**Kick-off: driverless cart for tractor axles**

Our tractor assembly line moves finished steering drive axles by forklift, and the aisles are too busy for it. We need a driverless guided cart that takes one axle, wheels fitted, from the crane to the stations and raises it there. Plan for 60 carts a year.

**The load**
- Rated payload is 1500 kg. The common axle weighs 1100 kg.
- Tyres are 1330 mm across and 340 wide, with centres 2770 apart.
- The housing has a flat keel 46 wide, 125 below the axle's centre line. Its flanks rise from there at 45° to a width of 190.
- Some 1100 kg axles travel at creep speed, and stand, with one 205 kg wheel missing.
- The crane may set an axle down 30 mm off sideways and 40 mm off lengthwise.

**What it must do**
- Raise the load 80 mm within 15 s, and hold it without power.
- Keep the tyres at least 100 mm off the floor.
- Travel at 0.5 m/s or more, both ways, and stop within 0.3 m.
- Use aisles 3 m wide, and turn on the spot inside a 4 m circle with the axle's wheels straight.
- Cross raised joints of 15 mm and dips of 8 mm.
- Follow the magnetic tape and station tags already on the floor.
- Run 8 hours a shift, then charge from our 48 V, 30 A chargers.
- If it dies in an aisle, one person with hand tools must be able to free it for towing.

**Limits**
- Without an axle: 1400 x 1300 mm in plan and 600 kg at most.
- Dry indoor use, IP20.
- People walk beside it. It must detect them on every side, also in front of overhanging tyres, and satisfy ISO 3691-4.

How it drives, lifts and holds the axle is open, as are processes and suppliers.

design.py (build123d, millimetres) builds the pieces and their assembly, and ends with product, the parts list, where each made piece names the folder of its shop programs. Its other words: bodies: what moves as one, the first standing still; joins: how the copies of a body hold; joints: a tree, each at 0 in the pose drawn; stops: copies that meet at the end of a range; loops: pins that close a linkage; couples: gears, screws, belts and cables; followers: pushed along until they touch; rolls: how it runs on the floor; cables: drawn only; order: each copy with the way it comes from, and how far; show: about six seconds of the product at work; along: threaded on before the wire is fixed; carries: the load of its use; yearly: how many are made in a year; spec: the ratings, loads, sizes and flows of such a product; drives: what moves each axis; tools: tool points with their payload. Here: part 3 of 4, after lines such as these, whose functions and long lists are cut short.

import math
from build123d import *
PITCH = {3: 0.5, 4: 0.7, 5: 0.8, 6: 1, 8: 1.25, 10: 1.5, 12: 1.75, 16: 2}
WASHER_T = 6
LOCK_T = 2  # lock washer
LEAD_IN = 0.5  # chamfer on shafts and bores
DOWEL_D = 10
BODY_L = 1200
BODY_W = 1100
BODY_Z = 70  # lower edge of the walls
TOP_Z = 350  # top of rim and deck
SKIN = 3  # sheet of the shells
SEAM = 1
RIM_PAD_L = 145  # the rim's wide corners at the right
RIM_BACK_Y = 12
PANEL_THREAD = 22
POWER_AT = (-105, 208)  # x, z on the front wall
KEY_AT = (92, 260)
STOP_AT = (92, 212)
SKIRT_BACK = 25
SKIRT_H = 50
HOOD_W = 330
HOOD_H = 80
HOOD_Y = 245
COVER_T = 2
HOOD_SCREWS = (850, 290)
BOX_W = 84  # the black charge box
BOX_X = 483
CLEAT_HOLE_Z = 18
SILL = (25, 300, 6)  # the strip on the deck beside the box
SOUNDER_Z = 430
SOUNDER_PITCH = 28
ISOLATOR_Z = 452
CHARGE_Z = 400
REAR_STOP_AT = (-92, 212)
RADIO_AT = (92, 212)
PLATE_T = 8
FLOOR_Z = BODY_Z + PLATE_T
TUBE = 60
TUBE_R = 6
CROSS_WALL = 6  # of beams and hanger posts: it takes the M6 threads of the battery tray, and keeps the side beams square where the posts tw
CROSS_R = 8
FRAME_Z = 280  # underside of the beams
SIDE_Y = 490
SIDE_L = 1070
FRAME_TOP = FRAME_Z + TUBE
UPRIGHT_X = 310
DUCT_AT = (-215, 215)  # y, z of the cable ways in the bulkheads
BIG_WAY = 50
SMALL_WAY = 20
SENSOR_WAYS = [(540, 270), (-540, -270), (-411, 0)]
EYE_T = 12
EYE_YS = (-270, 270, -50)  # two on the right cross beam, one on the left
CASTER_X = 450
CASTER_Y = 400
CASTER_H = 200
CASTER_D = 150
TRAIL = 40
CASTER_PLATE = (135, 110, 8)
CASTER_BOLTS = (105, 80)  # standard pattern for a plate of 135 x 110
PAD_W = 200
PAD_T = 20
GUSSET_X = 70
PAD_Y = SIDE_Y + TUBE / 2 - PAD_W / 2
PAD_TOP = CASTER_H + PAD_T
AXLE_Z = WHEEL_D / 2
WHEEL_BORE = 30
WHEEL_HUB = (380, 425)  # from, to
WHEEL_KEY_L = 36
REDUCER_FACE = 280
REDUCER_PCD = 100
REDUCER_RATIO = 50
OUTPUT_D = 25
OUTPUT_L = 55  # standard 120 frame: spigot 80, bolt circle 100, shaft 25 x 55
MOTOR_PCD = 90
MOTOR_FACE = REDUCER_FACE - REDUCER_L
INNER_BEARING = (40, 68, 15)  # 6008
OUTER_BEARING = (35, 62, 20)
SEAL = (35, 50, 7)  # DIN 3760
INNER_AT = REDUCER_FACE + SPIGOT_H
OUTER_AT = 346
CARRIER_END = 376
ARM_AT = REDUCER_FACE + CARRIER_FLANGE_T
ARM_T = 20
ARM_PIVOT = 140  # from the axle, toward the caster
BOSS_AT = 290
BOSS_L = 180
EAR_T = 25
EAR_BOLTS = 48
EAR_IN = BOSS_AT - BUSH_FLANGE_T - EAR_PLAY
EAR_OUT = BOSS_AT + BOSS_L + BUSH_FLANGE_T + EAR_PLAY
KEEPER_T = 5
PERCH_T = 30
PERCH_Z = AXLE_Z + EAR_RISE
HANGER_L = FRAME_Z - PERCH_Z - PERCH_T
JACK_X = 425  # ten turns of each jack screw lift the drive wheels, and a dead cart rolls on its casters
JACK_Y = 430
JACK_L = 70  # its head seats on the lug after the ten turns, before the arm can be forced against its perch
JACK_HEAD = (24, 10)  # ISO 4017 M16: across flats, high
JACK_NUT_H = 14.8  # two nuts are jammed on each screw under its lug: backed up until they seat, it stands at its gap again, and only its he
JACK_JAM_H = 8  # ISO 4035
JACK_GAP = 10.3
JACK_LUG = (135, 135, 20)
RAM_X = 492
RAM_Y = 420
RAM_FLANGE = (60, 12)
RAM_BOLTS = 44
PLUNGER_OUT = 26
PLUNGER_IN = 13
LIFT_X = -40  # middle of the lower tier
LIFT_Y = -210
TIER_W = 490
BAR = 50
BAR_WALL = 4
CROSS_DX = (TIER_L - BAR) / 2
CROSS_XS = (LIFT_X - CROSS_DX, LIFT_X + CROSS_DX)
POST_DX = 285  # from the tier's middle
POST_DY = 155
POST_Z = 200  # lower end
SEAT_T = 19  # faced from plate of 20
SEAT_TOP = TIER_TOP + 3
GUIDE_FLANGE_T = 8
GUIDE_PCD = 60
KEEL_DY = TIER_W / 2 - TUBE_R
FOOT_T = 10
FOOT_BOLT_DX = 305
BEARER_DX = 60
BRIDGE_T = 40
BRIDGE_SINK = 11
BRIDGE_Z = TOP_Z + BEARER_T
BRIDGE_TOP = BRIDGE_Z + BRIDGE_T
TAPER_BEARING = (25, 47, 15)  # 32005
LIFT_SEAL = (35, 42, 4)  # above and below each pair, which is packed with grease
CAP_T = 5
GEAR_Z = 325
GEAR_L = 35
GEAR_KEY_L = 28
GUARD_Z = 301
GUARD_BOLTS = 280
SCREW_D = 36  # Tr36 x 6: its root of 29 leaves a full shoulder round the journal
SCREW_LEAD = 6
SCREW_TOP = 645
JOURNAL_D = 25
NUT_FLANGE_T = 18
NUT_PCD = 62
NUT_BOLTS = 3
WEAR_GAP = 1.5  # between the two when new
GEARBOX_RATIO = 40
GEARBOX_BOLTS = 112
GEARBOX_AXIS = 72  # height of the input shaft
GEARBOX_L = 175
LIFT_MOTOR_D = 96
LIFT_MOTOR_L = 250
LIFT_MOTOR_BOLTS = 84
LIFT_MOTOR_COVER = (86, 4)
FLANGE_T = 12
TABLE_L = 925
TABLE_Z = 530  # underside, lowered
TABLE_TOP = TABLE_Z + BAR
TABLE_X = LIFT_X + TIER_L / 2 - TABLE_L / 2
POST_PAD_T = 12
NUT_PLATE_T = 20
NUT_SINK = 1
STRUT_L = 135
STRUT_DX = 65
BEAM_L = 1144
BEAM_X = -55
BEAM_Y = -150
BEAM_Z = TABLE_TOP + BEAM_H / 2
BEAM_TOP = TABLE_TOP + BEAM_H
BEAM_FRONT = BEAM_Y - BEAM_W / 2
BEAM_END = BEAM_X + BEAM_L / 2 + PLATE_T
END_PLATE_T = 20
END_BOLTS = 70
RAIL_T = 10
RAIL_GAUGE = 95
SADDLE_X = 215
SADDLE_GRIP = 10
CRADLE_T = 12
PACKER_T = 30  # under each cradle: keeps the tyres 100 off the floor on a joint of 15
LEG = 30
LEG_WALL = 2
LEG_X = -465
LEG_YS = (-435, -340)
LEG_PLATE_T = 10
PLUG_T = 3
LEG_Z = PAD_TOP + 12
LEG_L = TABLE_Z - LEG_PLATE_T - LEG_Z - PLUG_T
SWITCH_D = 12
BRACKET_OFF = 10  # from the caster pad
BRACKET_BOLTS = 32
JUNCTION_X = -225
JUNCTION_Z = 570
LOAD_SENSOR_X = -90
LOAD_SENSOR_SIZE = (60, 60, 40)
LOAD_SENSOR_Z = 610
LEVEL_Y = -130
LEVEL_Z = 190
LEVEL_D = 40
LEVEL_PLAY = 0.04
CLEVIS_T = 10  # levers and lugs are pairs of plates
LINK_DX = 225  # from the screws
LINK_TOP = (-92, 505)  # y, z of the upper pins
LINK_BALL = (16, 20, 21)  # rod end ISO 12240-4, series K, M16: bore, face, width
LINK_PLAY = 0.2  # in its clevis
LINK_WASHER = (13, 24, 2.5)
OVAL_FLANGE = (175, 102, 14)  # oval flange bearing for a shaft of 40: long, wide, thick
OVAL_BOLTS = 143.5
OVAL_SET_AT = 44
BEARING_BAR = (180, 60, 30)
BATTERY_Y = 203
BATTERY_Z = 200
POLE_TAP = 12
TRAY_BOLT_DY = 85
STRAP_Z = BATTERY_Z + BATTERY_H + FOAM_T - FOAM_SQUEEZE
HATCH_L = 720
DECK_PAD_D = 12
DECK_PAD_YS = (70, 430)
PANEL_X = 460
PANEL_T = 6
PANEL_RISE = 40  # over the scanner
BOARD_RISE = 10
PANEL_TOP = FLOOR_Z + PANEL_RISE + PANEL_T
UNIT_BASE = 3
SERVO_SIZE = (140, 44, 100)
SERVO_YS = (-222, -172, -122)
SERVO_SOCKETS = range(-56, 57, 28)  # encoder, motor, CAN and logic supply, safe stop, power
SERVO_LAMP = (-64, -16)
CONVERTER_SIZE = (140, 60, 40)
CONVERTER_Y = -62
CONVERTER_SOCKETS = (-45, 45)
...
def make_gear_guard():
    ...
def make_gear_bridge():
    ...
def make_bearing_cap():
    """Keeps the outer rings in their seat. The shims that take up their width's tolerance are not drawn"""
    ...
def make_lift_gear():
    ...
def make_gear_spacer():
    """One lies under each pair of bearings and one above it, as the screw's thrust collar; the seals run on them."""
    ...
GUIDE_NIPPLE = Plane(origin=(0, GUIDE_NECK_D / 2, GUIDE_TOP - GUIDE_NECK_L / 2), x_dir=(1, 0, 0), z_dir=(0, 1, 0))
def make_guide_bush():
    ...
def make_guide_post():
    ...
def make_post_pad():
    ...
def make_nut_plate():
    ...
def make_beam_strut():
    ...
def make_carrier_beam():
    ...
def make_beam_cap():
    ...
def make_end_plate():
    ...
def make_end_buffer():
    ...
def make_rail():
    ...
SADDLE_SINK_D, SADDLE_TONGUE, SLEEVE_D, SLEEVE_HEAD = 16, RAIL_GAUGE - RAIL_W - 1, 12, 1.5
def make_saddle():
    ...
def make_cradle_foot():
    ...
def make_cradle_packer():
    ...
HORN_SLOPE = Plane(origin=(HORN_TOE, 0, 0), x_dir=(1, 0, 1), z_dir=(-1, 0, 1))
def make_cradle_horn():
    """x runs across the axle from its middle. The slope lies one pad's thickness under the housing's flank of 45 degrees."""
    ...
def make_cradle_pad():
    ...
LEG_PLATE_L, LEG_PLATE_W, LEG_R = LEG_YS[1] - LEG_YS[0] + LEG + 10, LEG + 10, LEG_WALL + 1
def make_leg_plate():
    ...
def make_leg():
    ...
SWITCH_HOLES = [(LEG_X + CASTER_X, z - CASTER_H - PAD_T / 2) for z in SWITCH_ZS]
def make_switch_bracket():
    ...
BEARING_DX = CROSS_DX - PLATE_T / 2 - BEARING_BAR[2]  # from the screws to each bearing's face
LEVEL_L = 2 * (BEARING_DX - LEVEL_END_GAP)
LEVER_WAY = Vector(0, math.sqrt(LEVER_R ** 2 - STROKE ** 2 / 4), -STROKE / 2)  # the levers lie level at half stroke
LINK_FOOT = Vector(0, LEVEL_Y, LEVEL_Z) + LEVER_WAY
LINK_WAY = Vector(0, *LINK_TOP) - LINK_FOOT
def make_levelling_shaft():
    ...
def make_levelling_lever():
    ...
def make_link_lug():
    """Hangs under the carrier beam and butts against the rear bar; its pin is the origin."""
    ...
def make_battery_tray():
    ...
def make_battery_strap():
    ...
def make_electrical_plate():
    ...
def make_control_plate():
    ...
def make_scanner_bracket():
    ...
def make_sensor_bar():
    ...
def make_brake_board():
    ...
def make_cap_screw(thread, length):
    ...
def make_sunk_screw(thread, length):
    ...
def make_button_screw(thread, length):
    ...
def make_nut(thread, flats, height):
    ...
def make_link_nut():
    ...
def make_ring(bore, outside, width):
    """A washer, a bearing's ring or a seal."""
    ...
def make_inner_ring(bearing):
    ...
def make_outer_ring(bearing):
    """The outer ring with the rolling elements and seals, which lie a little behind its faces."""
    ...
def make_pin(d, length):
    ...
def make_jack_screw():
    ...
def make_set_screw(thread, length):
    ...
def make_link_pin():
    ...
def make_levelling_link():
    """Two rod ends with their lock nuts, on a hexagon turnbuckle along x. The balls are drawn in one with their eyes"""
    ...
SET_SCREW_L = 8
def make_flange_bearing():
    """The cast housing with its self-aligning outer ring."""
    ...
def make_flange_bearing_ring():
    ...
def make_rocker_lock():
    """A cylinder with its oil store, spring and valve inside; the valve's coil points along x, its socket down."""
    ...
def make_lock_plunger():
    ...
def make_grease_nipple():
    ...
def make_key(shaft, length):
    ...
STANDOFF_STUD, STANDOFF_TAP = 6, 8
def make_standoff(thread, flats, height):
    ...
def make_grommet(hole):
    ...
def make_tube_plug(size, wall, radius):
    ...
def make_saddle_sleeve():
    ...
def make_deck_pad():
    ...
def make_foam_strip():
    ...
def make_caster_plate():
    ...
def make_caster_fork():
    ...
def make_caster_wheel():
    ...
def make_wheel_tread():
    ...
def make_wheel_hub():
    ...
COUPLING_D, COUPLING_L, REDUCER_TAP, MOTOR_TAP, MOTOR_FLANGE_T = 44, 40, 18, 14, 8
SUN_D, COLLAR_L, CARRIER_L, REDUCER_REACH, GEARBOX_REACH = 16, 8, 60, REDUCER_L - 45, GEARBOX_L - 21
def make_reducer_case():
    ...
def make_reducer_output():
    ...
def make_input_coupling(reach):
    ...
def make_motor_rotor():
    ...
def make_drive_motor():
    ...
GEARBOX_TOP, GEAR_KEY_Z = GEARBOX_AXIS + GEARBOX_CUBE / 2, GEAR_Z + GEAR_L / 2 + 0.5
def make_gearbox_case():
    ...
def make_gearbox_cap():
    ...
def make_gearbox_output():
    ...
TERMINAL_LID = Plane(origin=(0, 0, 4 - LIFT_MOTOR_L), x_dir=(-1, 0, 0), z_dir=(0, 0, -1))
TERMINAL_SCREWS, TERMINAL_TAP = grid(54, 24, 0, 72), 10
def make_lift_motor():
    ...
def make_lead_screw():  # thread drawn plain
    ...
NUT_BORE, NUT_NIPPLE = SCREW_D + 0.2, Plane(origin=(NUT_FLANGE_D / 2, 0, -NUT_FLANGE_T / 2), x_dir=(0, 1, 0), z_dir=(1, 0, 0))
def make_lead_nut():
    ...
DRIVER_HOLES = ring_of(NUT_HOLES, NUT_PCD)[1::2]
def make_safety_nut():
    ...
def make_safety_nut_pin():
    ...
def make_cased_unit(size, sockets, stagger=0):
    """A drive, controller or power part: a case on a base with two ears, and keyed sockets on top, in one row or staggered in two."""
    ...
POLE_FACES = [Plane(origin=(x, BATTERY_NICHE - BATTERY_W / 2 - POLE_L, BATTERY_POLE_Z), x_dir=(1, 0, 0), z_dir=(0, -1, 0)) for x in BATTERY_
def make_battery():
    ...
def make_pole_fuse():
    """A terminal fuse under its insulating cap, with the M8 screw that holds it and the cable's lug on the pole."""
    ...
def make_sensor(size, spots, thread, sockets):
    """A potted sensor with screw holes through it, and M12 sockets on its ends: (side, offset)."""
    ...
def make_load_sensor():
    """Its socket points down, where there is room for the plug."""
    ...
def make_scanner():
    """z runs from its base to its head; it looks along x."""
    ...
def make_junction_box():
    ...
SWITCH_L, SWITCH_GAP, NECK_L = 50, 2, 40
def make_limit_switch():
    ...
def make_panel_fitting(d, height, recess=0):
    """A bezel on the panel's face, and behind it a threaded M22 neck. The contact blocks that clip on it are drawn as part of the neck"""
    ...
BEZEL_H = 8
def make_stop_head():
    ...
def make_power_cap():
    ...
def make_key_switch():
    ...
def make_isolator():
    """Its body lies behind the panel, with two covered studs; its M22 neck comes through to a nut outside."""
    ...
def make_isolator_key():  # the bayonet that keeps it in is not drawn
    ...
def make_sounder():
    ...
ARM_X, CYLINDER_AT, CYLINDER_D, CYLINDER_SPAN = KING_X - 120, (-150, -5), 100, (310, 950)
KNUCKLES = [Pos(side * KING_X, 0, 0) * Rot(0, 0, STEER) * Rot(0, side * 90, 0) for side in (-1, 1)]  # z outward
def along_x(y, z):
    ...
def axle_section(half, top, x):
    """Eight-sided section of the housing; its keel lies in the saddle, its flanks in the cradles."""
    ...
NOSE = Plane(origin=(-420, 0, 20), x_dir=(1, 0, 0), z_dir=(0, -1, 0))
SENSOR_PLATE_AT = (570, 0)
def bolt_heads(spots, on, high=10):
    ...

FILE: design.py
def make_axle_housing():
    with BuildPart() as axle:
        extrude(axle_section(HOUSING_HALF, 85, -CYLINDER_SPAN[1]), 2 * CYLINDER_SPAN[1])
        rod(160, -ARM_X, ARM_X, on=along_x(0, 0))
        extrude(axle_section(125, 140, CASING_X[0]), CASING_X[1] - CASING_X[0])  # planetary casing
        extrude(axle_section(120, 130, CASING_X[1]), 25)  # its joint
        bolt_heads([(-107, 10), (-107, 55), (-80, 92), (-45, 112), (0, 112), (45, 112)], along_x(0, 0).offset(CASING_X[1] + 25))
        extrude(axle_section(165, 165, -460), 340)  # differential
        with BuildSketch(NOSE.offset(120)) as cover:  # its front cover
            with Locations((90, 25)):
                Rectangle(340, 235)
            chamfer(cover.vertices(), 50)
        extrude(amount=80)
        bolt_heads([(240, -20), (240, 25), (240, 70), (195, 122), (195, -72), (125, 122), (125, -72)], NOSE.offset(200))
        for d, reach in ((200, 225), (120, 300), (90, 345)):
            rod(d, 0, reach, on=NOSE)
        bolt_heads(ring_of(8, 165), NOSE.offset(225))
        rod(220, 285, 315, on=NOSE)  # input flange
        with BuildSketch(Plane.XZ.offset(-145)) as cheek:  # pivot bracket
            Polygon((-90, 75), (65, 75), (-20, 200), (-20, 255), (-90, 255), align=None)
            fillet(cheek.vertices().group_by(Axis.Y)[-1], 25)
        extrude(amount=255)
        holes([(-55, 205)], 44, Plane.XZ)
        for side, knuckle in zip((-1, 1), KNUCKLES):
            for d, low, high in ((210, -150, -40), (290, -40, 60), (350, 60, KING_OFFSET - 20), (450, KING_OFFSET - 20, KING_OFFSET)):  # knuckle and hub
                rod(d, low, high, on=Plane(knuckle))
            rod(110, -130, 160, on=Plane.XY.shift_origin((side * (KING_X - 40), 0, 0)))  # king pin
            with Locations((side * ARM_X, 0, CYLINDER_AT[1] + 10)):
                Box(50, 340, 70)  # steering arms
        rod(44, -ARM_X, ARM_X, on=along_x(150, 40))  # track rod
        rod(CYLINDER_D, *CYLINDER_SPAN, on=along_x(*CYLINDER_AT))
        with Locations((CYLINDER_SPAN[0] + 60, CYLINDER_AT[0] / 2, CYLINDER_AT[1])):
            Box(80, 110, 70)
        rod(CYLINDER_D + 6, 740, 755, on=along_x(*CYLINDER_AT))  # hose band
        rod(90, 0, 165, on=Plane.XY.shift_origin((*SENSOR_PLATE_AT, 0)))
        with BuildSketch(Plane.XY.offset(165)):  # angle sensor's plate
            with Locations(SENSOR_PLATE_AT):
                RectangleRounded(150, 150, 40)
        extrude(amount=22)
        bolt_heads(grid(80, 80, *SENSOR_PLATE_AT), Plane.XY.offset(187))
    return axle.part


def make_axle_rod():
    with BuildPart() as piston_rod:
        rod(46, CYLINDER_SPAN[1], ARM_X - 25, on=along_x(*CYLINDER_AT))
    return piston_rod.part


def make_axle_pipe():
    """The two steering pipes, with their clamps."""
    lower = [(-113, -140, 170), (-113, -140, 50), (240, -150, 50), (300, -150, 75), (850, -150, 75), (850, -150, CYLINDER_AT[1] + CYLINDER_D / 2)]
    upper = [(-85, -140, 170), (-85, -140, 85), (240, -150, 85), (300, -150, 110), (540, -150, 110)]
    with BuildPart() as pipe:
        for corners in (lower, upper):
            with BuildLine() as way:
                FilletPolyline(*corners, radius=20)
            with BuildSketch(Plane(origin=way.line @ 0, z_dir=way.line % 0)):
                Circle(7)
            sweep(path=way.line)
        with Locations((190, -149, 68), (540, -150, 93)):
            Box(24, 24, 62)
        with Locations(lower[0], upper[0], lower[-1]):  # unions
            Cylinder(12, 22, align=STANDING)
    return pipe.part


def make_axle_clamp():
    with BuildPart() as clamp:
        with BuildSketch(Plane.XY.offset(165)):
            with Locations((-330, -30)):
                RectangleRounded(110, 230, 15)
            with Locations((-385, -30)):
                RectangleRounded(110, 130, 15, mode=Mode.SUBTRACT)
        extrude(amount=30)
    return clamp.part


def make_axle_rim():
    r, w = CARGO_RIM_D / 2, TYRE_W / 2 - 20
    with BuildPart() as rim:
        with BuildSketch(Plane.XZ):
            Polygon((0, 0), (235, 0), (r - 45, -45), (r - 45, -w + 40), (r - 15, -w + 25), (r - 15, -w), (r, -w), (r, w), (r - 15, w), (r - 15, w - 25),
                    (r - 35, w - 40), (r - 35, -30), (240, 15), (0, 15), align=None)
        revolve(axis=Axis.Z)
    return rim.part


def make_axle_tyre():
    bead, top, w = CARGO_RIM_D / 2, TYRE_D / 2, TYRE_W / 2
    crown, slant = top - LUG_HEIGHT, 17
    # A lug from the tread's middle over the shoulder: across, root and tip radius, degrees round
    stations = [(12, crown - 20, top, 0), (0.55 * w, crown - 30, top - 5, 0.6 * slant), (0.85 * w, crown - 60, top - 15, 0.9 * slant), (w - 6, crown - 110, top - 40, slant)]
    lugs = []
    for side in (-1, 1):
        with BuildPart() as lug:
            for z, root, tip, turn in stations:
                with BuildSketch(Plane.XY.offset(side * z).rotated((0, 0, turn))):
                    Polygon((root, -45), (tip, -25), (tip, 25), (root, 45), align=None)
            loft(ruled=True)
        lugs += [lug.part.rotate(Axis.Z, (k + side / 4) * 360 / TYRE_LUGS) for k in range(TYRE_LUGS)]
    with BuildPart() as tyre:
        with BuildSketch(Plane.XZ) as carcass:
            with BuildLine():
                ThreePointArc((bead, 20 - w), (bead + 130, -w), (crown - 45, 25 - w))
                ThreePointArc((crown - 45, 25 - w), (crown, 0), (crown - 45, w - 25))
                ThreePointArc((crown - 45, w - 25), (bead + 130, w), (bead, w - 20))
                Line((bead, w - 20), (bead, 20 - w))
            make_face()
        revolve(axis=Axis.Z)
        add(lugs)
    return tyre.part


# Where the copies stand. Of a pair of drive modules, the front one is the first

UP, DOWN, LEFT, RIGHT, FRONT, BACK = (0, 0, 1), (0, 0, -1), (-1, 0, 0), (1, 0, 0), (0, -1, 0), (0, 1, 0)
FLIP, OVER = Rot(180, 0, 0), Rot(0, 180, 0)


def place(x, y, z, up=UP, ahead=None):
    """A piece's origin, and the ways of its z and x axes."""
    return Location(Plane(origin=(x, y, z), x_dir=ahead or (BACK if up[0] else RIGHT), z_dir=up))


def on(frames, spots=((0, 0),), z=0, turn=Location()):
    """Places on a pattern of spots, in each of the frames."""
    return [frame * Pos(x, y, z) * turn for frame in frames for x, y in spots]


def both_sides(x, y=0, z=0):
    """Mirrored places in front and behind, each with its y axis outward."""
    return [Pos(x, 0, z) * turn * Pos(0, y, 0) for turn in HALF_TURNS]


def set_out(piece, *places):
    return [spot * piece for some in places for spot in some]


HALF_TURNS, QUARTER_TURNS, WORLD = [Rot(0, 0, 180), Rot(0, 0, 0)], [Rot(0, 0, 90), Rot(0, 0, 270)], [Location()]
CASTER_XY = grid(2 * CASTER_X, 2 * CASTER_Y)
CASTERS, CASTER_PADS = on(WORLD, CASTER_XY), both_sides(-CASTER_X, PAD_Y, CASTER_H)
AXLES = [turn * place(0, 0, AXLE_Z, BACK, LEFT) for turn in HALF_TURNS]
ARMS = [place(0, side * (ARM_AT + ARM_T / 2) + ARM_T / 2, AXLE_Z, FRONT) for side in (-1, 1)]
PIVOTS = [Pos(ARM_PIVOT, 0, 0) * axle for axle in AXLES]
EARS = [pivot * Pos(0, 0, z) for pivot in PIVOTS for z in (EAR_IN - EAR_T, EAR_OUT)]
EAR_SEATS = on([ear * Location(EAR_FOOT) for ear in EARS], pair(EAR_BOLTS))
JACKS = both_sides(JACK_X, JACK_Y)
JACK_LUGS = [place(JACK_X, -JACK_Y, FRAME_Z, DOWN), place(JACK_X, JACK_Y, FRAME_Z - JACK_LUG[2])]
RAMS = [Pos(RAM_X, side * RAM_Y, FRAME_Z) for side in (-1, 1)]
EYES = [place(CROSS_XS[side > 0] + side * TUBE / 2, y + EYE_T / 2, FRAME_Z + TUBE / 2, FRONT, (side, 0, 0)) for side, y in zip((1, 1, -1), EYE_YS)]
MOTORS = [axle * Pos(0, 0, MOTOR_FACE) * turn for axle, turn in zip(AXLES, HALF_TURNS[::-1])]
TIER, TABLE = Pos(LIFT_X, LIFT_Y, 0), Pos(TABLE_X, LIFT_Y, TABLE_Z + BAR / 2)
TIER_HALVES = [TIER * turn for turn in HALF_TURNS]
POSTS = on(TIER_HALVES, pair(2 * POST_DX, 0, POST_DY))
KEELS = [half * place(0, PLATE_T - KEEL_DY, TOP_Z, FRONT) for half in TIER_HALVES]
BEARERS = on([TIER * turn for turn in QUARTER_TURNS], [(0, BEARER_DX)], TOP_Z)
BRIDGE, GEARBOX = [place(LIFT_X, LIFT_Y, BRIDGE_Z, UP, BACK)], [TIER * Pos(0, 0, BRIDGE_TOP)]
SCREWS = on([place(LIFT_X, LIFT_Y, 0, UP, BACK)], SCREW_SEATS)
GEARS = [*SCREWS, TIER]
TAPERS = [screw * Pos(0, 0, BRIDGE_TOP - k * TAPER_BEARING[2]) for screw in SCREWS for k in (2, 1)]
LIFT_MOTOR = [place(LIFT_X + GEARBOX_L, LIFT_Y, BRIDGE_TOP + GEARBOX_AXIS, LEFT, FRONT)]
NUT_PLATES = on(TIER_HALVES, [(0, POST_DY)], TABLE_Z - NUT_PLATE_T)
NUTS, GUIDE_BUSHES = on(NUT_PLATES, z=NUT_SINK), on(POSTS, z=SEAT_TOP)
NIPPLES = on(GUIDE_BUSHES, turn=Location(GUIDE_NIPPLE)) + on(NUTS, turn=Location(NUT_NIPPLE))
SHAFT_ENDS = on(AXLES, z=WHEEL_HUB[1]) + on(GEARS, z=GEAR_Z, turn=FLIP) + on(SCREWS, z=SCREW_TOP) + on(POSTS, z=POST_Z, turn=FLIP)
STRUT_XS, STRUT_Y = (LIFT_X - STRUT_DX, LIFT_X + STRUT_DX), LIFT_Y + BEARER_L / 2 - STRUT_L / 2
BEAM, BEAM_END_FACE = Pos(BEAM_X, BEAM_Y, BEAM_Z), [place(BEAM_END, BEAM_Y, BEAM_Z, RIGHT)]
RAILS = [Pos(BEAM_X, BEAM_Y + side * RAIL_GAUGE / 2, BEAM_TOP) for side in (-1, 1)]
SADDLE = [place(SADDLE_X, BEAM_Y, BEAM_TOP, UP, BACK)]
CRADLES = [Pos(x, BEAM_Y, BEAM_TOP + RAIL_T + PACKER_T) for x in CRADLE_XS]
HORNS = [cradle * Pos(0, 0, CRADLE_T) * turn for cradle in CRADLES for turn in QUARTER_TURNS]
FLANGE_BEARINGS = [place(LIFT_X + side * BEARING_DX, LEVEL_Y, LEVEL_Z, (-side, 0, 0), UP) for side in (-1, 1)]
LINK_XS, CLEVIS_HALF = [x for x, _ in pair(2 * LINK_DX, LIFT_X)], (LINK_BALL[2] + LINK_PLAY) / 2 + CLEVIS_T
CLEVIS_XS = [x + dx for x in LINK_XS for dx in (-CLEVIS_HALF, CLEVIS_HALF - CLEVIS_T)]

LINK_PINS = [place(x + side * CLEVIS_HALF, y, z, (side, 0, 0)) for y, z in ((LINK_FOOT.Y, LINK_FOOT.Z), LINK_TOP) for side, x in zip((-1, 1), LINK_XS)]
JUNCTION, LOAD_SENSOR = [place(JUNCTION_X, BEAM_FRONT, JUNCTION_Z, FRONT)], [place(LOAD_SENSOR_X, BEAM_FRONT, LOAD_SENSOR_Z, FRONT)]
BRACKET_Y = PAD_W / 2 - PAD_Y + BRACKET_OFF + SKIN
BRACKET = [place(-CASTER_X, BRACKET_Y, CASTER_H + PAD_T / 2, FRONT)]
SWITCH_REACH = BRACKET_Y - LEG_YS[1] - LEG / 2 - SWITCH_GAP
LUGS = [Pos(x, y, FLOOR_Z) * Rot(0, 0, turn) for x, y, turn in LUG_SPOTS]
HOOD, BOX = [place(0, HOOD_Y, TOP_Z + HOOD_H, DOWN)], [place(BOX_X, HOOD_Y, BOX_TOP, DOWN)]
CLEAT = [place(BOX_X + BOX_W / 2 - COVER_T, HOOD_Y, TOP_Z + CLEAT_HOLE_Z, RIGHT)]
LID = [place(BOX_X - BOX_W / 2, HOOD_Y, TOP_Z, RIGHT)]
BOX_LUGS = [LID[0] * Pos(x, y, COVER_T) * turn for (x, y), turn in zip(LID_HOLES, QUARTER_TURNS)]
SOUNDER = [place(BOX_X, HOOD_Y - HOOD_W / 2 + COVER_T, SOUNDER_Z, BACK, UP)]
POWER_BUTTON, KEY_SWITCH, FRONT_STOP = ([place(x, -BODY_W / 2, z, FRONT)] for x, z in (POWER_AT, KEY_AT, STOP_AT))
REAR_STOP, RADIO = ([place(x, BODY_W / 2, z, BACK)] for x, z in (REAR_STOP_AT, RADIO_AT))
ISOLATOR, CHARGE_SOCKET = ([place(BOX_X, HOOD_Y + HOOD_W / 2, z, BACK)] for z in (ISOLATOR_Z, CHARGE_Z))
BATTERY, PANEL, CONTROLS = [Pos(LIFT_X, BATTERY_Y, 0)], [Pos(PANEL_X, 0, PANEL_TOP)], [Pos(CONTROL_X, 0, PANEL_TOP)]
SERVO_PLACES = on(PANEL, [(0, y) for y in SERVO_YS])
SCANNERS = ([turn * place(SCANNER_X, 0, SCANNER_Z, DOWN) for turn in HALF_TURNS]
            + on(both_sides(*SIDE_SCANNER_AT, SCANNER_Z), turn=place(0, 0, 0, DOWN, BACK)))  # left, right, front, rear
SCANNER_SCREWS = on(SCANNERS, grid(*SCANNER_BOLTS), -SKIN, FLIP) + on(SCANNERS, grid(*SCANNER_HAT_BOLTS), SCANNER_Z - BODY_Z + SKIN)
BULKHEAD_FACES = CROSS_XS[0] - PLATE_T / 2, CROSS_XS[1] + PLATE_T / 2
BOARD = [place(BULKHEAD_FACES[1] + BOARD_RISE, *BOARD_AT, RIGHT)]
GUIDES = [turn * place(GUIDE_X, 0, BODY_Z, DOWN, BACK) for turn in HALF_TURNS]
READER = [place(READER_X, 0, BODY_Z, DOWN)]
CARGO = [Pos(CARGO_X, BEAM_Y, CARGO_Z)]
CARGO_WHEELS = [CARGO[0] * knuckle * Pos(0, 0, KING_OFFSET) for knuckle in KNUCKLES]
END_BARS = (on([TIER * turn for turn in QUARTER_TURNS], [(0, -CROSS_DX)], TOP_Z + BAR / 2)
            + on([TABLE * turn for turn in QUARTER_TURNS], [(0, (BAR - TABLE_L) / 2)]))
UNIT_SCREWS = (on(PANEL, UNIT_HOLES, UNIT_BASE)
               + on(CONTROLS, CONTROL_HOLES, UNIT_BASE)
               + on(JUNCTION, JUNCTION_HOLES, UNIT_BASE))
GROMMETS = ([place(BULKHEAD_FACES[1], y, z + FLOOR_Z, RIGHT) for y, z in BULKHEAD_WAYS]
            + [place(BULKHEAD_FACES[0], y, z + FLOOR_Z, LEFT) for y, z in BULKHEAD_WAYS[:1] + BULKHEAD_WAYS[2:]])
PANEL_NUTS = (on(POWER_BUTTON + KEY_SWITCH + FRONT_STOP + REAR_STOP + RADIO, z=-SKIN, turn=FLIP)
              + ISOLATOR + on(CHARGE_SOCKET, z=-COVER_T, turn=FLIP))
POLES = [BATTERY[0] * Pos(0, 0, BATTERY_Z) * Location(pole) for pole in POLE_FACES]
CASTER_SEATS = on(CASTERS, grid(*CASTER_BOLTS), CASTER_H - CASTER_PLATE[2], FLIP)
REDUCER_SEATS = on(AXLES, bolt_circle(REDUCER_PCD), ARM_AT + ARM_T)
DECK_PADS = on(WORLD, [pad for y in DECK_PAD_YS for pad in pair(HATCH_L + DECK_PAD_D, LIFT_X, y)], FRAME_TOP, FLIP)
BEAM_ENDS = [turn * place(SIDE_L / 2 + PLUG_T, y, FRAME_Z + TUBE / 2, LEFT) for turn in HALF_TURNS for y in (-SIDE_Y, SIDE_Y)]
GUSSETS = [pad * place(x - PLATE_T / 2, SIDE_Y - PAD_Y, PAD_T, RIGHT) for pad in CASTER_PADS for x in (-GUSSET_X, GUSSET_X)]

if __name__ == "__main__":
    assembly = Compound(children=[
        Pos(0, 0, BODY_Z) * make_bottom_plate(),  # Bottom plate-1
        *set_out(make_skirt(), [turn * place(BODY_L / 2 - SKIRT_BACK, 0, BODY_Z - SKIRT_H / 2, LEFT) for turn in HALF_TURNS]),  # Skirt
        *set_out(make_bulkhead(), [place(x - PLATE_T / 2, 0, FLOOR_Z, RIGHT) for x in CROSS_XS]),  # Bulkhead
        *set_out(make_upright(), [place(x, y + PLATE_T / 2, FLOOR_Z, FRONT) for x, y in grid(2 * UPRIGHT_X, 2 * SIDE_Y)]),  # Upright
        *set_out(make_side_beam(), on(HALF_TURNS, [(0, SIDE_Y)], FRAME_Z + TUBE / 2)),  # Side beam
        *set_out(make_tube_plug(TUBE, CROSS_WALL, CROSS_R), BEAM_ENDS),  # Beam plug
        *set_out(make_cross_beam(), [place(x, 0, FRAME_Z + TUBE / 2, UP, BACK) for x in CROSS_XS]),  # Cross beam
        Pos(LIFT_X, *DUCT_AT) * make_duct_tube(),  # Duct tube-1
        *set_out(make_caster_pad(), CASTER_PADS),  # Caster pad
        *set_out(make_gusset(), GUSSETS),  # Gusset
        *set_out(make_hanger_post(), [place(ARM_PIVOT, side * SIDE_Y, FRAME_Z - HANGER_L / 2, RIGHT, UP) for side in (-1, 1)]),  # Hanger post
        *set_out(make_pivot_perch(), on(both_sides(ARM_PIVOT), z=PERCH_Z + PERCH_T, turn=OVER)),  # Pivot perch
        *set_out(make_jack_lug(), JACK_LUGS),  # Jack lug
        *set_out(make_bearing_bar(), on(FLANGE_BEARINGS, z=-BEARING_BAR[2])),  # Bearing bar
        *set_out(make_lifting_eye(), EYES),  # Lifting eye
        *set_out(make_fixture_pad(), on(TIER_HALVES, z=FRAME_TOP)),  # Fixture pad

        place(0, -BODY_W / 2, WALL_Z, BACK, LEFT) * make_front_wall(),  # Front wall-1
        place(0, BODY_W / 2, WALL_Z, FRONT) * make_rear_wall(),  # Rear wall-1
        Pos(0, 0, TOP_Z - SKIN) * make_rim(),  # Rim-1
        Pos(0, 0, TOP_Z - SKIN) * make_left_rim(),  # Left rim-1
        Pos(BODY_L / 2 - RIM_PAD_L, RIM_BACK_Y, TOP_Z) * make_rim_patch(),  # Rim patch-1
        Pos(0, 0, TOP_Z - SKIN) * make_deck(),  # Deck-1
        *set_out(make_shell_lug(), LUGS),  # Shell lug
        *set_out(make_cap_screw(6, 20), on(LUGS, z=-PLATE_T, turn=FLIP)),  # Shell screw
        *set_out(make_deck_pad(), DECK_PADS),  # Deck pad
        *set_out(make_hood_post(), on(WORLD, grid(*HOOD_SCREWS, 0, HOOD_Y), TOP_Z)),  # Hood post
        *set_out(make_battery_hood(), HOOD),  # Battery hood
        *set_out(make_box_cleat(), CLEAT),  # Box cleat
        Pos(BOX_X + (BOX_W + SILL[0]) / 2 + SEAM, HOOD_Y, TOP_Z) * make_box_sill(),  # Box sill-1
        *set_out(make_charge_box(), BOX),  # Charge box
        *set_out(make_shell_lug(), BOX_LUGS),  # Box lug
        *set_out(make_box_side(), LID),  # Box side
        *set_out(make_button_screw(6, 12), on(HOOD, grid(*HOOD_SCREWS), turn=FLIP), on(CLEAT, CLEAT_HOLES, COVER_T), on(LID, LID_HOLES, turn=FLIP)),  # Cover screw

        *set_out(make_caster_plate(), CASTERS),  # Caster plate
        *set_out(make_caster_fork(), CASTERS),  # Caster fork
        *set_out(make_caster_wheel(), [place(x - TRAIL, y, CASTER_D / 2, BACK) for x, y in CASTER_XY]),  # Caster wheel
        *set_out(make_cap_screw(10, 25), on(CASTER_SEATS, z=LOCK_T)),  # Caster screw

        *set_out(make_swing_arm(), ARMS),  # Swing arm
        *set_out(make_pivot_boss(), on(PIVOTS, z=BOSS_AT)),  # Pivot boss
        *set_out(make_rocker_pad(), both_sides(CASTER_X, CASTER_Y, CASTER_H)),  # Rocker pad
        *set_out(make_pivot_bush(), [pivot * end for pivot in PIVOTS for end in (Pos(0, 0, BOSS_AT), Pos(0, 0, BOSS_AT + BOSS_L) * FLIP)]),  # Pivot bush
        *set_out(make_pivot_pin(), on(PIVOTS, z=EAR_IN - EAR_T)),  # Pivot pin
        *set_out(make_pivot_ear(), EARS),  # Pivot ear
        *set_out(make_cap_screw(10, 100), on(EAR_SEATS, z=LOCK_T)),  # Ear screw
        *set_out(make_keeper_plate(), on(PIVOTS, z=EAR_OUT + EAR_T)),  # Keeper plate
        *set_out(make_cap_screw(6, 16), on(PIVOTS, KEEPER_HOLES, EAR_OUT + EAR_T + KEEPER_T)),  # Keeper screw
        *set_out(make_hub_carrier(), AXLES),  # Hub carrier
        *set_out(make_wheel_shaft(), AXLES),  # Wheel shaft
        *set_out(make_inner_ring(INNER_BEARING), on(AXLES, z=INNER_AT)),  # Inboard bearing inner ring
        *set_out(make_outer_ring(INNER_BEARING), on(AXLES, z=INNER_AT)),  # Inboard bearing outer ring
        *set_out(make_inner_ring(OUTER_BEARING), on(AXLES, z=OUTER_AT)),  # Outboard bearing inner ring
        *set_out(make_outer_ring(OUTER_BEARING), on(AXLES, z=OUTER_AT)),  # Outboard bearing outer ring
        *set_out(make_ring(*SEAL), on(AXLES, z=CARRIER_END - SEAL[2] - 1)),  # Shaft seal
        *set_out(make_reducer_case(), on(AXLES, z=REDUCER_FACE)),  # Reducer case
        *set_out(make_reducer_output(), on(AXLES, z=REDUCER_FACE)),  # Reducer output
        *set_out(make_input_coupling(REDUCER_REACH), MOTORS),  # Reducer input
        *set_out(make_cap_screw(10, 55), on(REDUCER_SEATS, z=LOCK_T)),  # Reducer screw
        *set_out(make_drive_motor(), MOTORS),  # Drive motor
        *set_out(make_motor_rotor(), MOTORS),  # Drive rotor
        *set_out(make_cap_screw(5, 20), on(MOTORS, bolt_circle(MOTOR_PCD), -MOTOR_FLANGE_T, FLIP)),  # Drive motor screw
        *set_out(make_key(WHEEL_BORE, WHEEL_KEY_L), on(AXLES, z=sum(WHEEL_HUB) / 2)),  # Wheel key
        *set_out(make_wheel_hub(), AXLES),  # Wheel hub
        *set_out(make_wheel_tread(), AXLES),  # Wheel tread
        *set_out(make_end_washer(), SHAFT_ENDS),  # End washer
        *set_out(make_ring(10.7, 16.6, LOCK_T), on(SHAFT_ENDS, z=WASHER_T), REDUCER_SEATS, CASTER_SEATS, EAR_SEATS),  # Lock washer
        *set_out(make_cap_screw(10, 25), on(SHAFT_ENDS, z=WASHER_T + LOCK_T)),  # End screw
        *set_out(make_jack_screw(), on(JACKS, z=PAD_TOP + JACK_GAP + JACK_L)),  # Jack screw
        *set_out(make_nut(16, JACK_HEAD[0], JACK_NUT_H), on(JACKS, z=FRAME_Z - JACK_LUG[2] - JACK_NUT_H)),  # Jack nut
        *set_out(make_nut(16, JACK_HEAD[0], JACK_JAM_H), on(JACKS, z=FRAME_Z - JACK_LUG[2] - JACK_NUT_H - JACK_JAM_H)),  # Jack jam nut
        *set_out(make_rocker_lock(), RAMS),  # Rocker lock
        *set_out(make_lock_plunger(), RAMS),  # Lock plunger
        *set_out(make_cap_screw(6, 25), on(RAMS, grid(RAM_BOLTS, RAM_BOLTS), RAM_FLANGE[1])),  # Rocker lock screw

        *set_out(make_lower_bar(), on(TIER_HALVES, [(0, (BAR - TIER_W) / 2)], TOP_Z + BAR / 2)),  # Lower bar
        *set_out(make_end_bar(), END_BARS),  # End bar
        *set_out(make_keel(), KEELS),  # Keel
        *set_out(make_gear_cover(), on(KEELS, z=PLATE_T)),  # Gear cover
        *set_out(make_button_screw(5, 10), on(KEELS, GEAR_COVER_HOLES, PLATE_T + COVER_T)),  # Gear cover screw
        *set_out(make_bush_seat(), on(POSTS, z=SEAT_TOP - SEAT_T)),  # Bush seat
        *set_out(make_tier_foot(), on(TIER_HALVES, z=TOP_Z)),  # Tier foot
        *set_out(make_cap_screw(10, 20), on(TIER_HALVES, FOOT_HOLES, TOP_Z + FOOT_T)),  # Foot screw
        *set_out(make_pin(DOWEL_D, 2 * FOOT_T), on(TIER_HALVES, [(FOOT_BOLT_DX, 0)], FRAME_TOP)),  # Dowel
        *set_out(make_bridge_bearer(), BEARERS),  # Bridge bearer
        *set_out(make_gear_bridge(), BRIDGE),  # Gear bridge
        *set_out(make_cap_screw(10, 40), on(BRIDGE, BRIDGE_HOLES, BRIDGE_T - BRIDGE_SINK)),  # Bridge screw
        *set_out(make_inner_ring(TAPER_BEARING), TAPERS),  # Screw bearing inner ring
        *set_out(make_outer_ring(TAPER_BEARING), TAPERS),  # Screw bearing outer ring
        *set_out(make_bearing_cap(), on(SCREWS, z=BRIDGE_TOP)),  # Bearing cap
        *set_out(make_sunk_screw(5, 16), on(BRIDGE, CAP_HOLES, BRIDGE_T + CAP_T)),  # Bearing cap screw
        *set_out(make_ring(*LIFT_SEAL), on(SCREWS, z=BRIDGE_Z + 1), on(SCREWS, z=BRIDGE_TOP + LEAD_IN)),  # Lift seal
        *set_out(make_lead_screw(), on(SCREWS, z=BRIDGE_TOP)),  # Lead screw
        *set_out(make_lead_nut(), NUTS),  # Lead nut
        *set_out(make_safety_nut(), on(NUTS, z=-NUT_FLANGE_T - WEAR_GAP)),  # Safety nut
        *set_out(make_safety_nut_pin(), on(NUTS, DRIVER_HOLES, -NUT_FLANGE_T, FLIP)),  # Safety nut pin
        *set_out(make_gear_spacer(), on(SCREWS, z=GEAR_Z + GEAR_L), on(SCREWS, z=BRIDGE_TOP)),  # Gear spacer
        *set_out(make_key(JOURNAL_D, GEAR_KEY_L), on(SCREWS, z=GEAR_KEY_Z)),  # Gear key
        *set_out(make_lift_gear(), on(GEARS, z=GEAR_Z)),  # Lift gear
        TIER * Pos(0, 0, GUARD_Z) * make_gear_guard(),  # Gear guard-1
        *set_out(make_button_screw(5, 10), on([bearer * Location(BEARER_EDGE) for bearer in BEARERS], pair(GUARD_BOLTS), COVER_T)),  # Guard screw
        *set_out(make_gearbox_case(), GEARBOX),  # Gearbox case
        *set_out(make_gearbox_cap(), GEARBOX),  # Gearbox cap
        *set_out(make_gearbox_output(), GEARBOX),  # Gearbox output
        *set_out(make_input_coupling(GEARBOX_REACH), LIFT_MOTOR),  # Gearbox input
        *set_out(make_cap_screw(8, 30), on(GEARBOX, grid(GEARBOX_BOLTS, GEARBOX_BOLTS), FLANGE_T)),  # Gearbox screw
        *set_out(make_lift_motor(), LIFT_MOTOR),  # Lift motor
        *set_out(make_ring(LIFT_MOTOR_COVER[0], LIFT_MOTOR_D - 1, 3), on(LIFT_MOTOR, z=-LIFT_MOTOR_L, turn=FLIP)),  # Lift motor ring
        *set_out(make_button_screw(4, 8), on([LIFT_MOTOR[0] * Location(TERMINAL_LID)], TERMINAL_SCREWS)),  # Terminal screw
        *set_out(make_motor_rotor(), LIFT_MOTOR),  # Lift rotor
        *set_out(make_cap_screw(6, 25), on(LIFT_MOTOR, grid(LIFT_MOTOR_BOLTS, LIFT_MOTOR_BOLTS), -FLANGE_T, FLIP)),  # Lift motor screw
        *set_out(make_guide_bush(), GUIDE_BUSHES),  # Guide bush
        *set_out(make_cap_screw(6, 20), on(GUIDE_BUSHES, bolt_circle(GUIDE_PCD), GUIDE_FLANGE_T)),  # Bush screw
        *set_out(make_grease_nipple(), NIPPLES),  # Grease nipple
        *set_out(make_guide_post(), on(POSTS, z=POST_Z)),  # Guide post

        place(LIFT_X - LEVEL_L / 2, LEVEL_Y, LEVEL_Z, RIGHT) * make_levelling_shaft(),  # Levelling shaft-1
        *set_out(make_levelling_lever(), [place(x, LEVEL_Y, LEVEL_Z, RIGHT, LEVER_WAY) for x in CLEVIS_XS]),  # Levelling lever
        *set_out(make_flange_bearing(), FLANGE_BEARINGS),  # Flange bearing
        *set_out(make_flange_bearing_ring(), FLANGE_BEARINGS),  # Flange bearing ring
        *set_out(make_set_screw(8, SET_SCREW_L), on(FLANGE_BEARINGS, [((LEVEL_D - LEVEL_PLAY) / 2 + SET_SCREW_L, 0)], OVAL_SET_AT, Rot(0, 90, 0))),  # Set screw
        *set_out(make_cap_screw(12, 35), on(FLANGE_BEARINGS, pair(OVAL_BOLTS), OVAL_FLANGE[2])),  # Flange bearing screw
        *set_out(make_levelling_link(), [place(x, LINK_FOOT.Y, LINK_FOOT.Z, RIGHT, LINK_WAY) for x in LINK_XS]),  # Levelling link
        *set_out(make_link_lug(), [place(x, *LINK_TOP, RIGHT) for x in CLEVIS_XS]),  # Link lug
        *set_out(make_link_pin(), LINK_PINS),  # Link pin
        *set_out(make_ring(*LINK_WASHER), on(LINK_PINS, z=-2 * CLEVIS_HALF, turn=FLIP)),  # Link washer
        *set_out(make_link_nut(), on(LINK_PINS, z=-2 * CLEVIS_HALF - LINK_WASHER[2], turn=FLIP)),  # Link nut

        *set_out(make_upper_bar(), on([TABLE * turn for turn in HALF_TURNS], [(0, (BAR - TIER_W) / 2)])),  # Upper bar
        *set_out(make_post_pad(), on(POSTS, z=TABLE_TOP + POST_PAD_T, turn=OVER)),  # Post pad
        *set_out(make_ring(17, 30, 3), on(POSTS, z=TABLE_TOP + POST_PAD_T)),  # Post washer
        *set_out(make_cap_screw(16, 40), on(POSTS, z=TABLE_TOP + POST_PAD_T + 3)),  # Post screw
        *set_out(make_nut_plate(), NUT_PLATES),  # Nut plate
        *set_out(make_cap_screw(6, 30), on(NUT_PLATES, ring_of(NUT_BOLTS, NUT_PCD), NUT_PLATE_T)),  # Lead nut screw
        *set_out(make_beam_strut(), [place(x, STRUT_Y, TABLE_Z + BAR / 2, UP, BACK) for x in STRUT_XS]),  # Beam strut
        BEAM * make_carrier_beam(),  # Carrier beam-1
        *set_out(make_beam_cap(), [BEAM * turn * place(BEAM_L / 2, 0, 0, RIGHT) for turn in HALF_TURNS]),  # Beam cap
        *set_out(make_end_plate(), BEAM_END_FACE),  # End plate
        *set_out(make_cap_screw(8, 30), on(BEAM_END_FACE, pair(END_BOLTS), END_PLATE_T)),  # End plate screw
        *set_out(make_end_buffer(), on(BEAM_END_FACE, z=END_PLATE_T)),  # End buffer
        *set_out(make_rail(), RAILS),  # Rail
        *set_out(make_sunk_screw(6, 16), on(RAILS, RAIL_HOLES, RAIL_T)),  # Rail screw
        *set_out(make_saddle(), SADDLE),  # Saddle
        *set_out(make_saddle_sleeve(), on(SADDLE, pair(RAIL_GAUGE), RAIL_T)),  # Saddle sleeve
        *set_out(make_cap_screw(8, 20), on(SADDLE, pair(RAIL_GAUGE), RAIL_T + SADDLE_GRIP + SLEEVE_HEAD)),  # Saddle screw
        *set_out(make_cradle_packer(), on(CRADLES, z=-PACKER_T)),  # Cradle packer
        *set_out(make_cradle_foot(), CRADLES),  # Cradle foot
        *set_out(make_cradle_horn(), HORNS),  # Cradle horn
        *set_out(make_cradle_pad(), on(HORNS, turn=Location(HORN_SLOPE))),  # Cradle pad
        *set_out(make_cap_screw(8, 50), on(CRADLES, CRADLE_HOLES, CRADLE_T)),  # Cradle screw
        place(LEG_X, sum(LEG_YS) / 2, TABLE_Z - LEG_PLATE_T, UP, BACK) * make_leg_plate(),  # Leg plate-1
        *set_out(make_leg(), [place(LEG_X, y, LEG_Z + PLUG_T + LEG_L / 2, RIGHT, UP) for y in LEG_YS]),  # Leg
        *set_out(make_tube_plug(LEG, LEG_WALL, LEG_R), [Pos(LEG_X, y, LEG_Z) for y in LEG_YS]),  # Leg plug
        *set_out(make_tube_plug(BAR, BAR_WALL, TUBE_R), [place(x, STRUT_Y - STRUT_L / 2 - PLUG_T, TABLE_Z + BAR / 2, BACK) for x in STRUT_XS]),  # Strut plug
        *set_out(make_junction_box(), JUNCTION),  # Junction box
        *set_out(make_load_sensor(), LOAD_SENSOR),  # Load sensor
        *set_out(make_cap_screw(4, 45), on(LOAD_SENSOR, LOAD_SENSOR_HOLES, LOAD_SENSOR_SIZE[2])),  # Load sensor screw

        *set_out(make_switch_bracket(), BRACKET),  # Switch bracket
        *set_out(make_ring(6.4, 12, BRACKET_OFF), on(BRACKET, pair(BRACKET_BOLTS), SKIN)),  # Bracket spacer
        *set_out(make_cap_screw(6, 20), on(BRACKET, pair(BRACKET_BOLTS), turn=FLIP)),  # Bracket screw
        *set_out(make_limit_switch(), on(BRACKET, SWITCH_HOLES, SWITCH_REACH)),  # Limit switch
        *set_out(make_nut(SWITCH_D, 17, 4), on(BRACKET, SWITCH_HOLES, turn=FLIP), on(BRACKET, SWITCH_HOLES, SKIN)),  # Switch nut
        *set_out(make_battery_tray(), on(BATTERY, z=BATTERY_Z - SKIN)),  # Battery tray
        *set_out(make_button_screw(6, 10), on(BATTERY, grid(2 * CROSS_DX, 2 * TRAY_BOLT_DY), FRAME_TOP + SKIN)),  # Tray screw
        *set_out(make_battery(), on(BATTERY, z=BATTERY_Z)),  # Battery
        POLES[0] * make_pole_fuse(),  # Main fuse-1
        POLES[2] * make_pole_fuse(),  # Charge fuse-1

        *set_out(make_battery_strap(), on(BATTERY, z=STRAP_Z + SKIN, turn=FLIP)),  # Battery strap
        *set_out(make_foam_strip(), on(BATTERY, z=STRAP_Z)),  # Foam strip
        *set_out(make_cap_screw(6, 12), on(BATTERY, pair(2 * CROSS_DX), FRAME_TOP + 2 * SKIN)),  # Strap screw
        *set_out(make_standoff(5, 8, PANEL_RISE), on(WORLD, STANDOFF_HOLES, FLOOR_Z)),  # Plate standoff
        *set_out(make_electrical_plate(), on(PANEL, z=-PANEL_T)),  # Electrical plate
        *set_out(make_control_plate(), on(CONTROLS, z=-PANEL_T)),  # Control plate
        *set_out(make_cap_screw(5, 12), on(WORLD, STANDOFF_HOLES, PANEL_TOP)),  # Plate screw
        *set_out(make_cased_unit(SERVO_SIZE, SERVO_SOCKETS), SERVO_PLACES),  # Servo drive
        *set_out(make_pin(5, 3), on(SERVO_PLACES, [SERVO_LAMP], SERVO_SIZE[2])),  # Drive lamp
        *set_out(make_cased_unit(CONVERTER_SIZE, CONVERTER_SOCKETS), on(PANEL, [(0, CONVERTER_Y)])),  # Converter
        *set_out(make_cased_unit(CHOPPER_SIZE, CHOPPER_SOCKETS), on(PANEL, [(0, CHOPPER_Y)])),  # Brake chopper
        *set_out(make_cased_unit(PRECHARGE_SIZE, PRECHARGE_SOCKETS), on(PANEL, [PRECHARGE_AT])),  # Precharge unit
        *set_out(make_cased_unit(CONTACTOR_SIZE, CONTACTOR_SOCKETS), on(PANEL, [(x, CONTACTOR_Y) for x in CONTACTOR_XS], turn=QUARTER_TURNS[0])),  # Contactor
        *set_out(make_cased_unit(BUS_SIZE, BUS_SOCKETS), on(PANEL, [(0, BUS_Y)])),  # Bus block
        place(CONTROL_X, CONTROLLER_Y, PANEL_TOP, UP, BACK) * make_cased_unit(CONTROLLER_SIZE, CONTROLLER_SOCKETS),  # Vehicle controller-1
        place(CONTROL_X, SAFETY_Y, PANEL_TOP, UP, BACK) * make_cased_unit(SAFETY_SIZE, SAFETY_SOCKETS, SAFETY_STAGGER),  # Safety controller-1
        *set_out(make_cap_screw(4, 10), UNIT_SCREWS),  # Unit screw
        *set_out(make_standoff(3, 5.5, BOARD_RISE), on(BOARD, BOARD_POSTS, -BOARD_RISE)),  # Board standoff
        *set_out(make_brake_board(), BOARD),  # Brake board
        *set_out(make_cap_screw(3, 8), on(BOARD, BOARD_POSTS, BOARD_T)),  # Board screw
        *set_out(make_scanner_bracket(), on(SCANNERS, z=-SKIN, turn=QUARTER_TURNS[0])),  # Scanner bracket
        *set_out(make_scanner(), SCANNERS),  # Scanner
        *set_out(make_button_screw(5, 10), SCANNER_SCREWS),  # Scanner screw
        *set_out(make_sensor_bar(), GUIDES),  # Sensor bar
        *set_out(make_sensor(GUIDE_SIZE, pair(GUIDE_BOLTS), 5, [(1, 0)]), on(GUIDES, z=SENSOR_BAR_T)),  # Guide sensor
        *set_out(make_cap_screw(5, 50), on(GUIDES, pair(GUIDE_BOLTS), SENSOR_BAR_T + GUIDE_SIZE[2])),  # Guide sensor screw
        *set_out(make_sensor(READER_SIZE, grid(READER_BOLTS, READER_BOLTS), 5, [(-1, 0)]), READER),  # Tag reader
        *set_out(make_cap_screw(5, 40), on(READER, grid(READER_BOLTS, READER_BOLTS), READER_SIZE[2])),  # Reader screw
        *set_out(make_grommet(BIG_WAY), GROMMETS),  # Large grommet
        *set_out(make_grommet(SMALL_WAY), on(WORLD, SENSOR_WAYS, FLOOR_Z)),  # Small grommet
        *set_out(make_panel_fitting(64, BEZEL_H, 48), POWER_BUTTON),  # Power button
        *set_out(make_power_cap(), POWER_BUTTON),  # Power button cap
        *set_out(make_key_switch(), KEY_SWITCH),  # Key switch
        *set_out(make_panel_fitting(32, BEZEL_H, 20), FRONT_STOP, REAR_STOP),  # Emergency stop
        *set_out(make_stop_head(), FRONT_STOP, REAR_STOP),  # Emergency stop head
        *set_out(make_panel_fitting(56, 12), RADIO),  # Radio
        *set_out(make_isolator(), ISOLATOR),  # Isolator
        *set_out(make_isolator_key(), ISOLATOR),  # Isolator key
        *set_out(make_panel_fitting(40, 16, 24), CHARGE_SOCKET),  # Charge socket
        *set_out(make_nut(PANEL_THREAD, 27, 5), PANEL_NUTS),  # Panel nut
        *set_out(make_sounder(), SOUNDER),  # Sounder
        *set_out(make_button_screw(4, 10), on(SOUNDER, pair(SOUNDER_PITCH), -COVER_T, FLIP)),  # Sounder screw

        *set_out(make_axle_housing(), CARGO),  # Cargo axle
        *set_out(make_axle_rod(), CARGO),  # Cargo piston rod
        *set_out(make_axle_pipe(), CARGO),  # Cargo pipe
        *set_out(make_axle_clamp(), CARGO),  # Cargo clamp
        *set_out(make_axle_rim(), CARGO_WHEELS),  # Cargo rim
        *set_out(make_axle_tyre(), [CARGO_WHEELS[0], CARGO_WHEELS[1] * FLIP]),  # Cargo tyre
    ])


# What each piece is

TURQUOISE, BLACK, ZINC = "#4fc6c6 paint", "black paint", "zinc steel"
MILD, STRONG, SHAFT, BRONZE = "mild steel S235", "structural steel S355", "steel C45", "phosphor bronze"
TOUGH, HARD, PLATE_ALLOY, SHEET_ALLOY = "alloy steel 42CrMo4", "hardened shaft steel", "aluminium 6061-T6", "aluminium 5052-H32"


def made(material, finish, *names):
    return {name: {"folder": name.lower().replace(" ", "_"), "material": material, "finish": finish} for name in names}


def bought(name, finish, material, grams, **more):
    return {"bought": name, "finish": finish, "material": material, "grams": grams, **more}


def thread(d, start, end, male=False, pitch=None):
    return {"male": male, "d": d, "pitch": pitch or PITCH[d], "from": list(start), "to": list(end)}


def tapped(d, spots, low, high):
    return [thread(d, (x, y, low), (x, y, high)) for x, y in spots]


def tapped_into(d, face, spots, depth):
    return [thread(d, face.from_local_coords((x, y, 0)), face.from_local_coords((x, y, -depth))) for x, y in spots]


def standoff_threads(d, height):
    return [thread(d, (0, 0, 0), (0, 0, -STANDOFF_STUD), True), thread(d, (0, 0, height), (0, 0, height - STANDOFF_TAP))]


# Screws that have no lock washer are set with medium thread locker
SCREW_SIZES = {
    "Shell screw": "ISO4762 M6x20", "Cover screw": "ISO7380 M6x12", "Caster screw": "ISO4762 M10x25", "Keeper screw": "ISO4762 M6x16",
    "Reducer screw": "ISO4762 M10x55", "Drive motor screw": "ISO4762 M5x20", "End screw": "ISO4762 M10x25", "Ear screw": "ISO4762 M10x100",
    "Jack screw": f"ISO4017 M16x{JACK_L}", "Jack nut": "ISO4032 M16", "Foot screw": "ISO4762 M10x20", "Dowel": "ISO2338 10x20", "Bridge screw": "ISO4762 M10x40",
    "Bearing cap screw": "ISO10642 M5x16", "Gearbox screw": "ISO4762 M8x30", "Lift motor screw": "ISO4762 M6x25", "Bush screw": "ISO4762 M6x20",
    "Post washer": "ISO7089 M16", "Post screw": "ISO4762 M16x40", "Lead nut screw": "ISO4762 M6x30", "End plate screw": "ISO4762 M8x30",
    "Rail screw": "ISO10642 M6x16", "Saddle screw": "ISO4762 M8x20", "Load sensor screw": "ISO4762 M4x45", "Bracket screw": "ISO4762 M6x20",
    "Tray screw": "ISO7380 M6x10", "Strap screw": "ISO4762 M6x12", "Plate screw": "ISO4762 M5x12", "Unit screw": "ISO4762 M4x10",
    "Board screw": "ISO4762 M3x8", "Guide sensor screw": "ISO4762 M5x50", "Reader screw": "ISO4762 M5x40", "Sounder screw": "ISO7380 M4x10",
    "Jack jam nut": "ISO4035 M16", "Rocker lock screw": "ISO4762 M6x25", "Gear cover screw": "ISO7380 M5x10", "Set screw": f"ISO4026 M8x{SET_SCREW_L}",
    "Flange bearing screw": "ISO4762 M12x35", "Link washer": "ISO7089 M12", "Link nut": "ISO7040 M12",
    "Guard screw": "ISO7380 M5x10", "Cradle screw": "ISO4762 M8x50", "Scanner screw": "ISO7380 M5x10", "Terminal screw": "ISO7380 M4x8", "Deck pad": f"FOOT {DECK_PAD_D}x7",
}
PLATED = "Post screw", "Post washer", "End screw", "Bush screw", "Cover screw", "Load sensor screw", "Terminal screw", "Sounder screw"
CASTER = "swivel castor 150 x 50 polyurethane 800 kg, plate 135 x 110"
WHEEL = "drive wheel 200 x 70 polyurethane 1100 kg on a steel hub, bore 30 keyed"
REDUCER = f"planetary reducer 115 frame {REDUCER_RATIO}:1 260 Nm, shaft {OUTPUT_D} x {OUTPUT_L}"
DRIVE_MOTOR = "servo motor 48 V 750 W 2.39 Nm 3000 rpm with 24 V 2.5 Nm brake, encoder and safety encoder, 80 frame"
ROUND_MOTOR = "servo motor 48 V 750 W 2.39 Nm 3000 rpm with 24 V brake and encoder, round 96"
BEVEL_BOX = f"bevel planetary gearbox 90 frame {GEARBOX_RATIO}:1 130 Nm"
LEAD_SCREW = f"lead screw Tr{SCREW_D}x{SCREW_LEAD} with machined ends, flanged bronze nut and safety nut"
WHEEL_BEARING = "double-row ball bearing 3007-2RS 35x62x20"
SERVO = "servo drive 48 V 25 A, 60 A peak, CAN, with 24 V logic supply and safe stop inputs (SS1, STO)"
ROCKER_LOCK = f"self-contained hydraulic lock cylinder 10 kN, stroke {PLUNGER_OUT + PLUNGER_IN}, sprung outward, with seat valve 24 V 8 W that is shut without power"
FLANGE_BEARING = f"self-aligning oval flange bearing unit for a shaft of {LEVEL_D}, cast housing"
STOP_BUTTON, ON_BUTTON = "emergency stop button 22 mm, two NC contacts 24 V 2 A", "illuminated power button 22 mm 24 V with large bezel"
BATTERY_SWITCH = "battery isolator switch 48 V 100 A with removable key"
TRACTOR_AXLE = "tractor steering drive axle with wheels"
NECK = [thread(PANEL_THREAD, (0, 0, 0), (0, 0, -20), True, 1)]
FUSE_SCREW = [thread(8, (0, 0, 0), (0, 0, 2 - POLE_TAP), True)]

PIECES = {
    **made(MILD, BLACK, "Skirt", "Bulkhead", "Upright", "Caster pad", "Gusset", "Lifting eye", "Charge box", "Box side", "Battery tray", "Battery strap",
           "Rail", "Gear guard", "Gear cover", "Scanner bracket", "Bearing bar"),
    **made(STRONG, BLACK, "Bottom plate", "Side beam", "Cross beam", "Duct tube", "Fixture pad", "Hanger post", "Pivot perch", "Jack lug",
           "Swing arm", "Pivot boss", "Rocker pad", "Cradle foot", "Cradle horn", "Levelling shaft", "Levelling lever"),
    "Box lug": {"folder": "shell_lug", "material": MILD, "finish": BLACK},
    **made(MILD, TURQUOISE, "Front wall", "Rear wall", "Rim", "Deck", "Shell lug", "Hood post", "Battery hood", "Box cleat", "Bush seat", "Tier foot",
           "Post pad", "Nut plate", "Beam cap", "Leg plate", "Leg", "Left rim", "Rim patch", "Box sill"),
    **made(STRONG, TURQUOISE, "Lower bar", "End bar", "Upper bar", "Keel", "Bridge bearer", "Beam strut", "Carrier beam", "Link lug"),
    **made(MILD, ZINC, "Keeper plate", "Switch bracket"),
    **made(SHAFT, "blackened steel", "Pivot ear", "Hub carrier", "Wheel shaft", "Lift gear", "Gear spacer", "Bearing cap"),
    **made(SHAFT, ZINC, "End washer"),
    **made(HARD, "steel", "Pivot pin"),
    **made(TOUGH, "chrome", "Guide post"),
    **made(BRONZE, "bronze", "Guide bush"),
    **made(PLATE_ALLOY, BLACK, "Gear bridge"),
    **made(PLATE_ALLOY, "aluminium", "End plate", "Sensor bar", "Cradle packer"),
    **made(SHEET_ALLOY, BLACK, "Electrical plate", "Control plate"),
    **made("PA6", "white plastic", "Saddle"),
    **made("rubber NBR", "black rubber", "End buffer", "Cradle pad"),
    **made("FR4", "black plastic", "Brake board"),
    **{name: {"bought": size} | ({"finish": ZINC} if name in PLATED else {}) for name, size in SCREW_SIZES.items()},
    "Caster plate": bought(CASTER, ZINC, "steel", 1800),
    "Caster fork": bought(CASTER, ZINC, "steel", 1700),
    "Caster wheel": bought(CASTER, "#b5502a plastic", "polyurethane on cast iron", 2700),
    "Wheel hub": bought(WHEEL, "dark grey paint", "steel", 4900),
    "Wheel tread": bought(WHEEL, "#b5502a plastic", "polyurethane", 720),
    "Wheel key": bought("parallel key DIN 6885 A 8x7x36", "steel", "steel", 15),
    "Gear key": bought("parallel key DIN 6885 A 8x7x28", "steel", "steel", 12),
    "Inboard bearing inner ring": bought("ball bearing 6008-2RS 40x68x15", "steel", "steel", 70),
    "Inboard bearing outer ring": bought("ball bearing 6008-2RS 40x68x15", "steel", "steel", 125),
    "Outboard bearing inner ring": bought(WHEEL_BEARING, "steel", "steel", 80),
    "Outboard bearing outer ring": bought(WHEEL_BEARING, "steel", "steel", 150),
    "Screw bearing inner ring": bought("taper roller bearing 32005 25x47x15", "steel", "steel", 45),
    "Screw bearing outer ring": bought("taper roller bearing 32005 25x47x15", "steel", "steel", 70),
    "Shaft seal": bought("radial shaft seal DIN 3760 35x50x7", "black rubber", "rubber NBR", 12),
    "Lift seal": bought("radial shaft seal 35x42x4, single lip", "black rubber", "rubber NBR", 3),
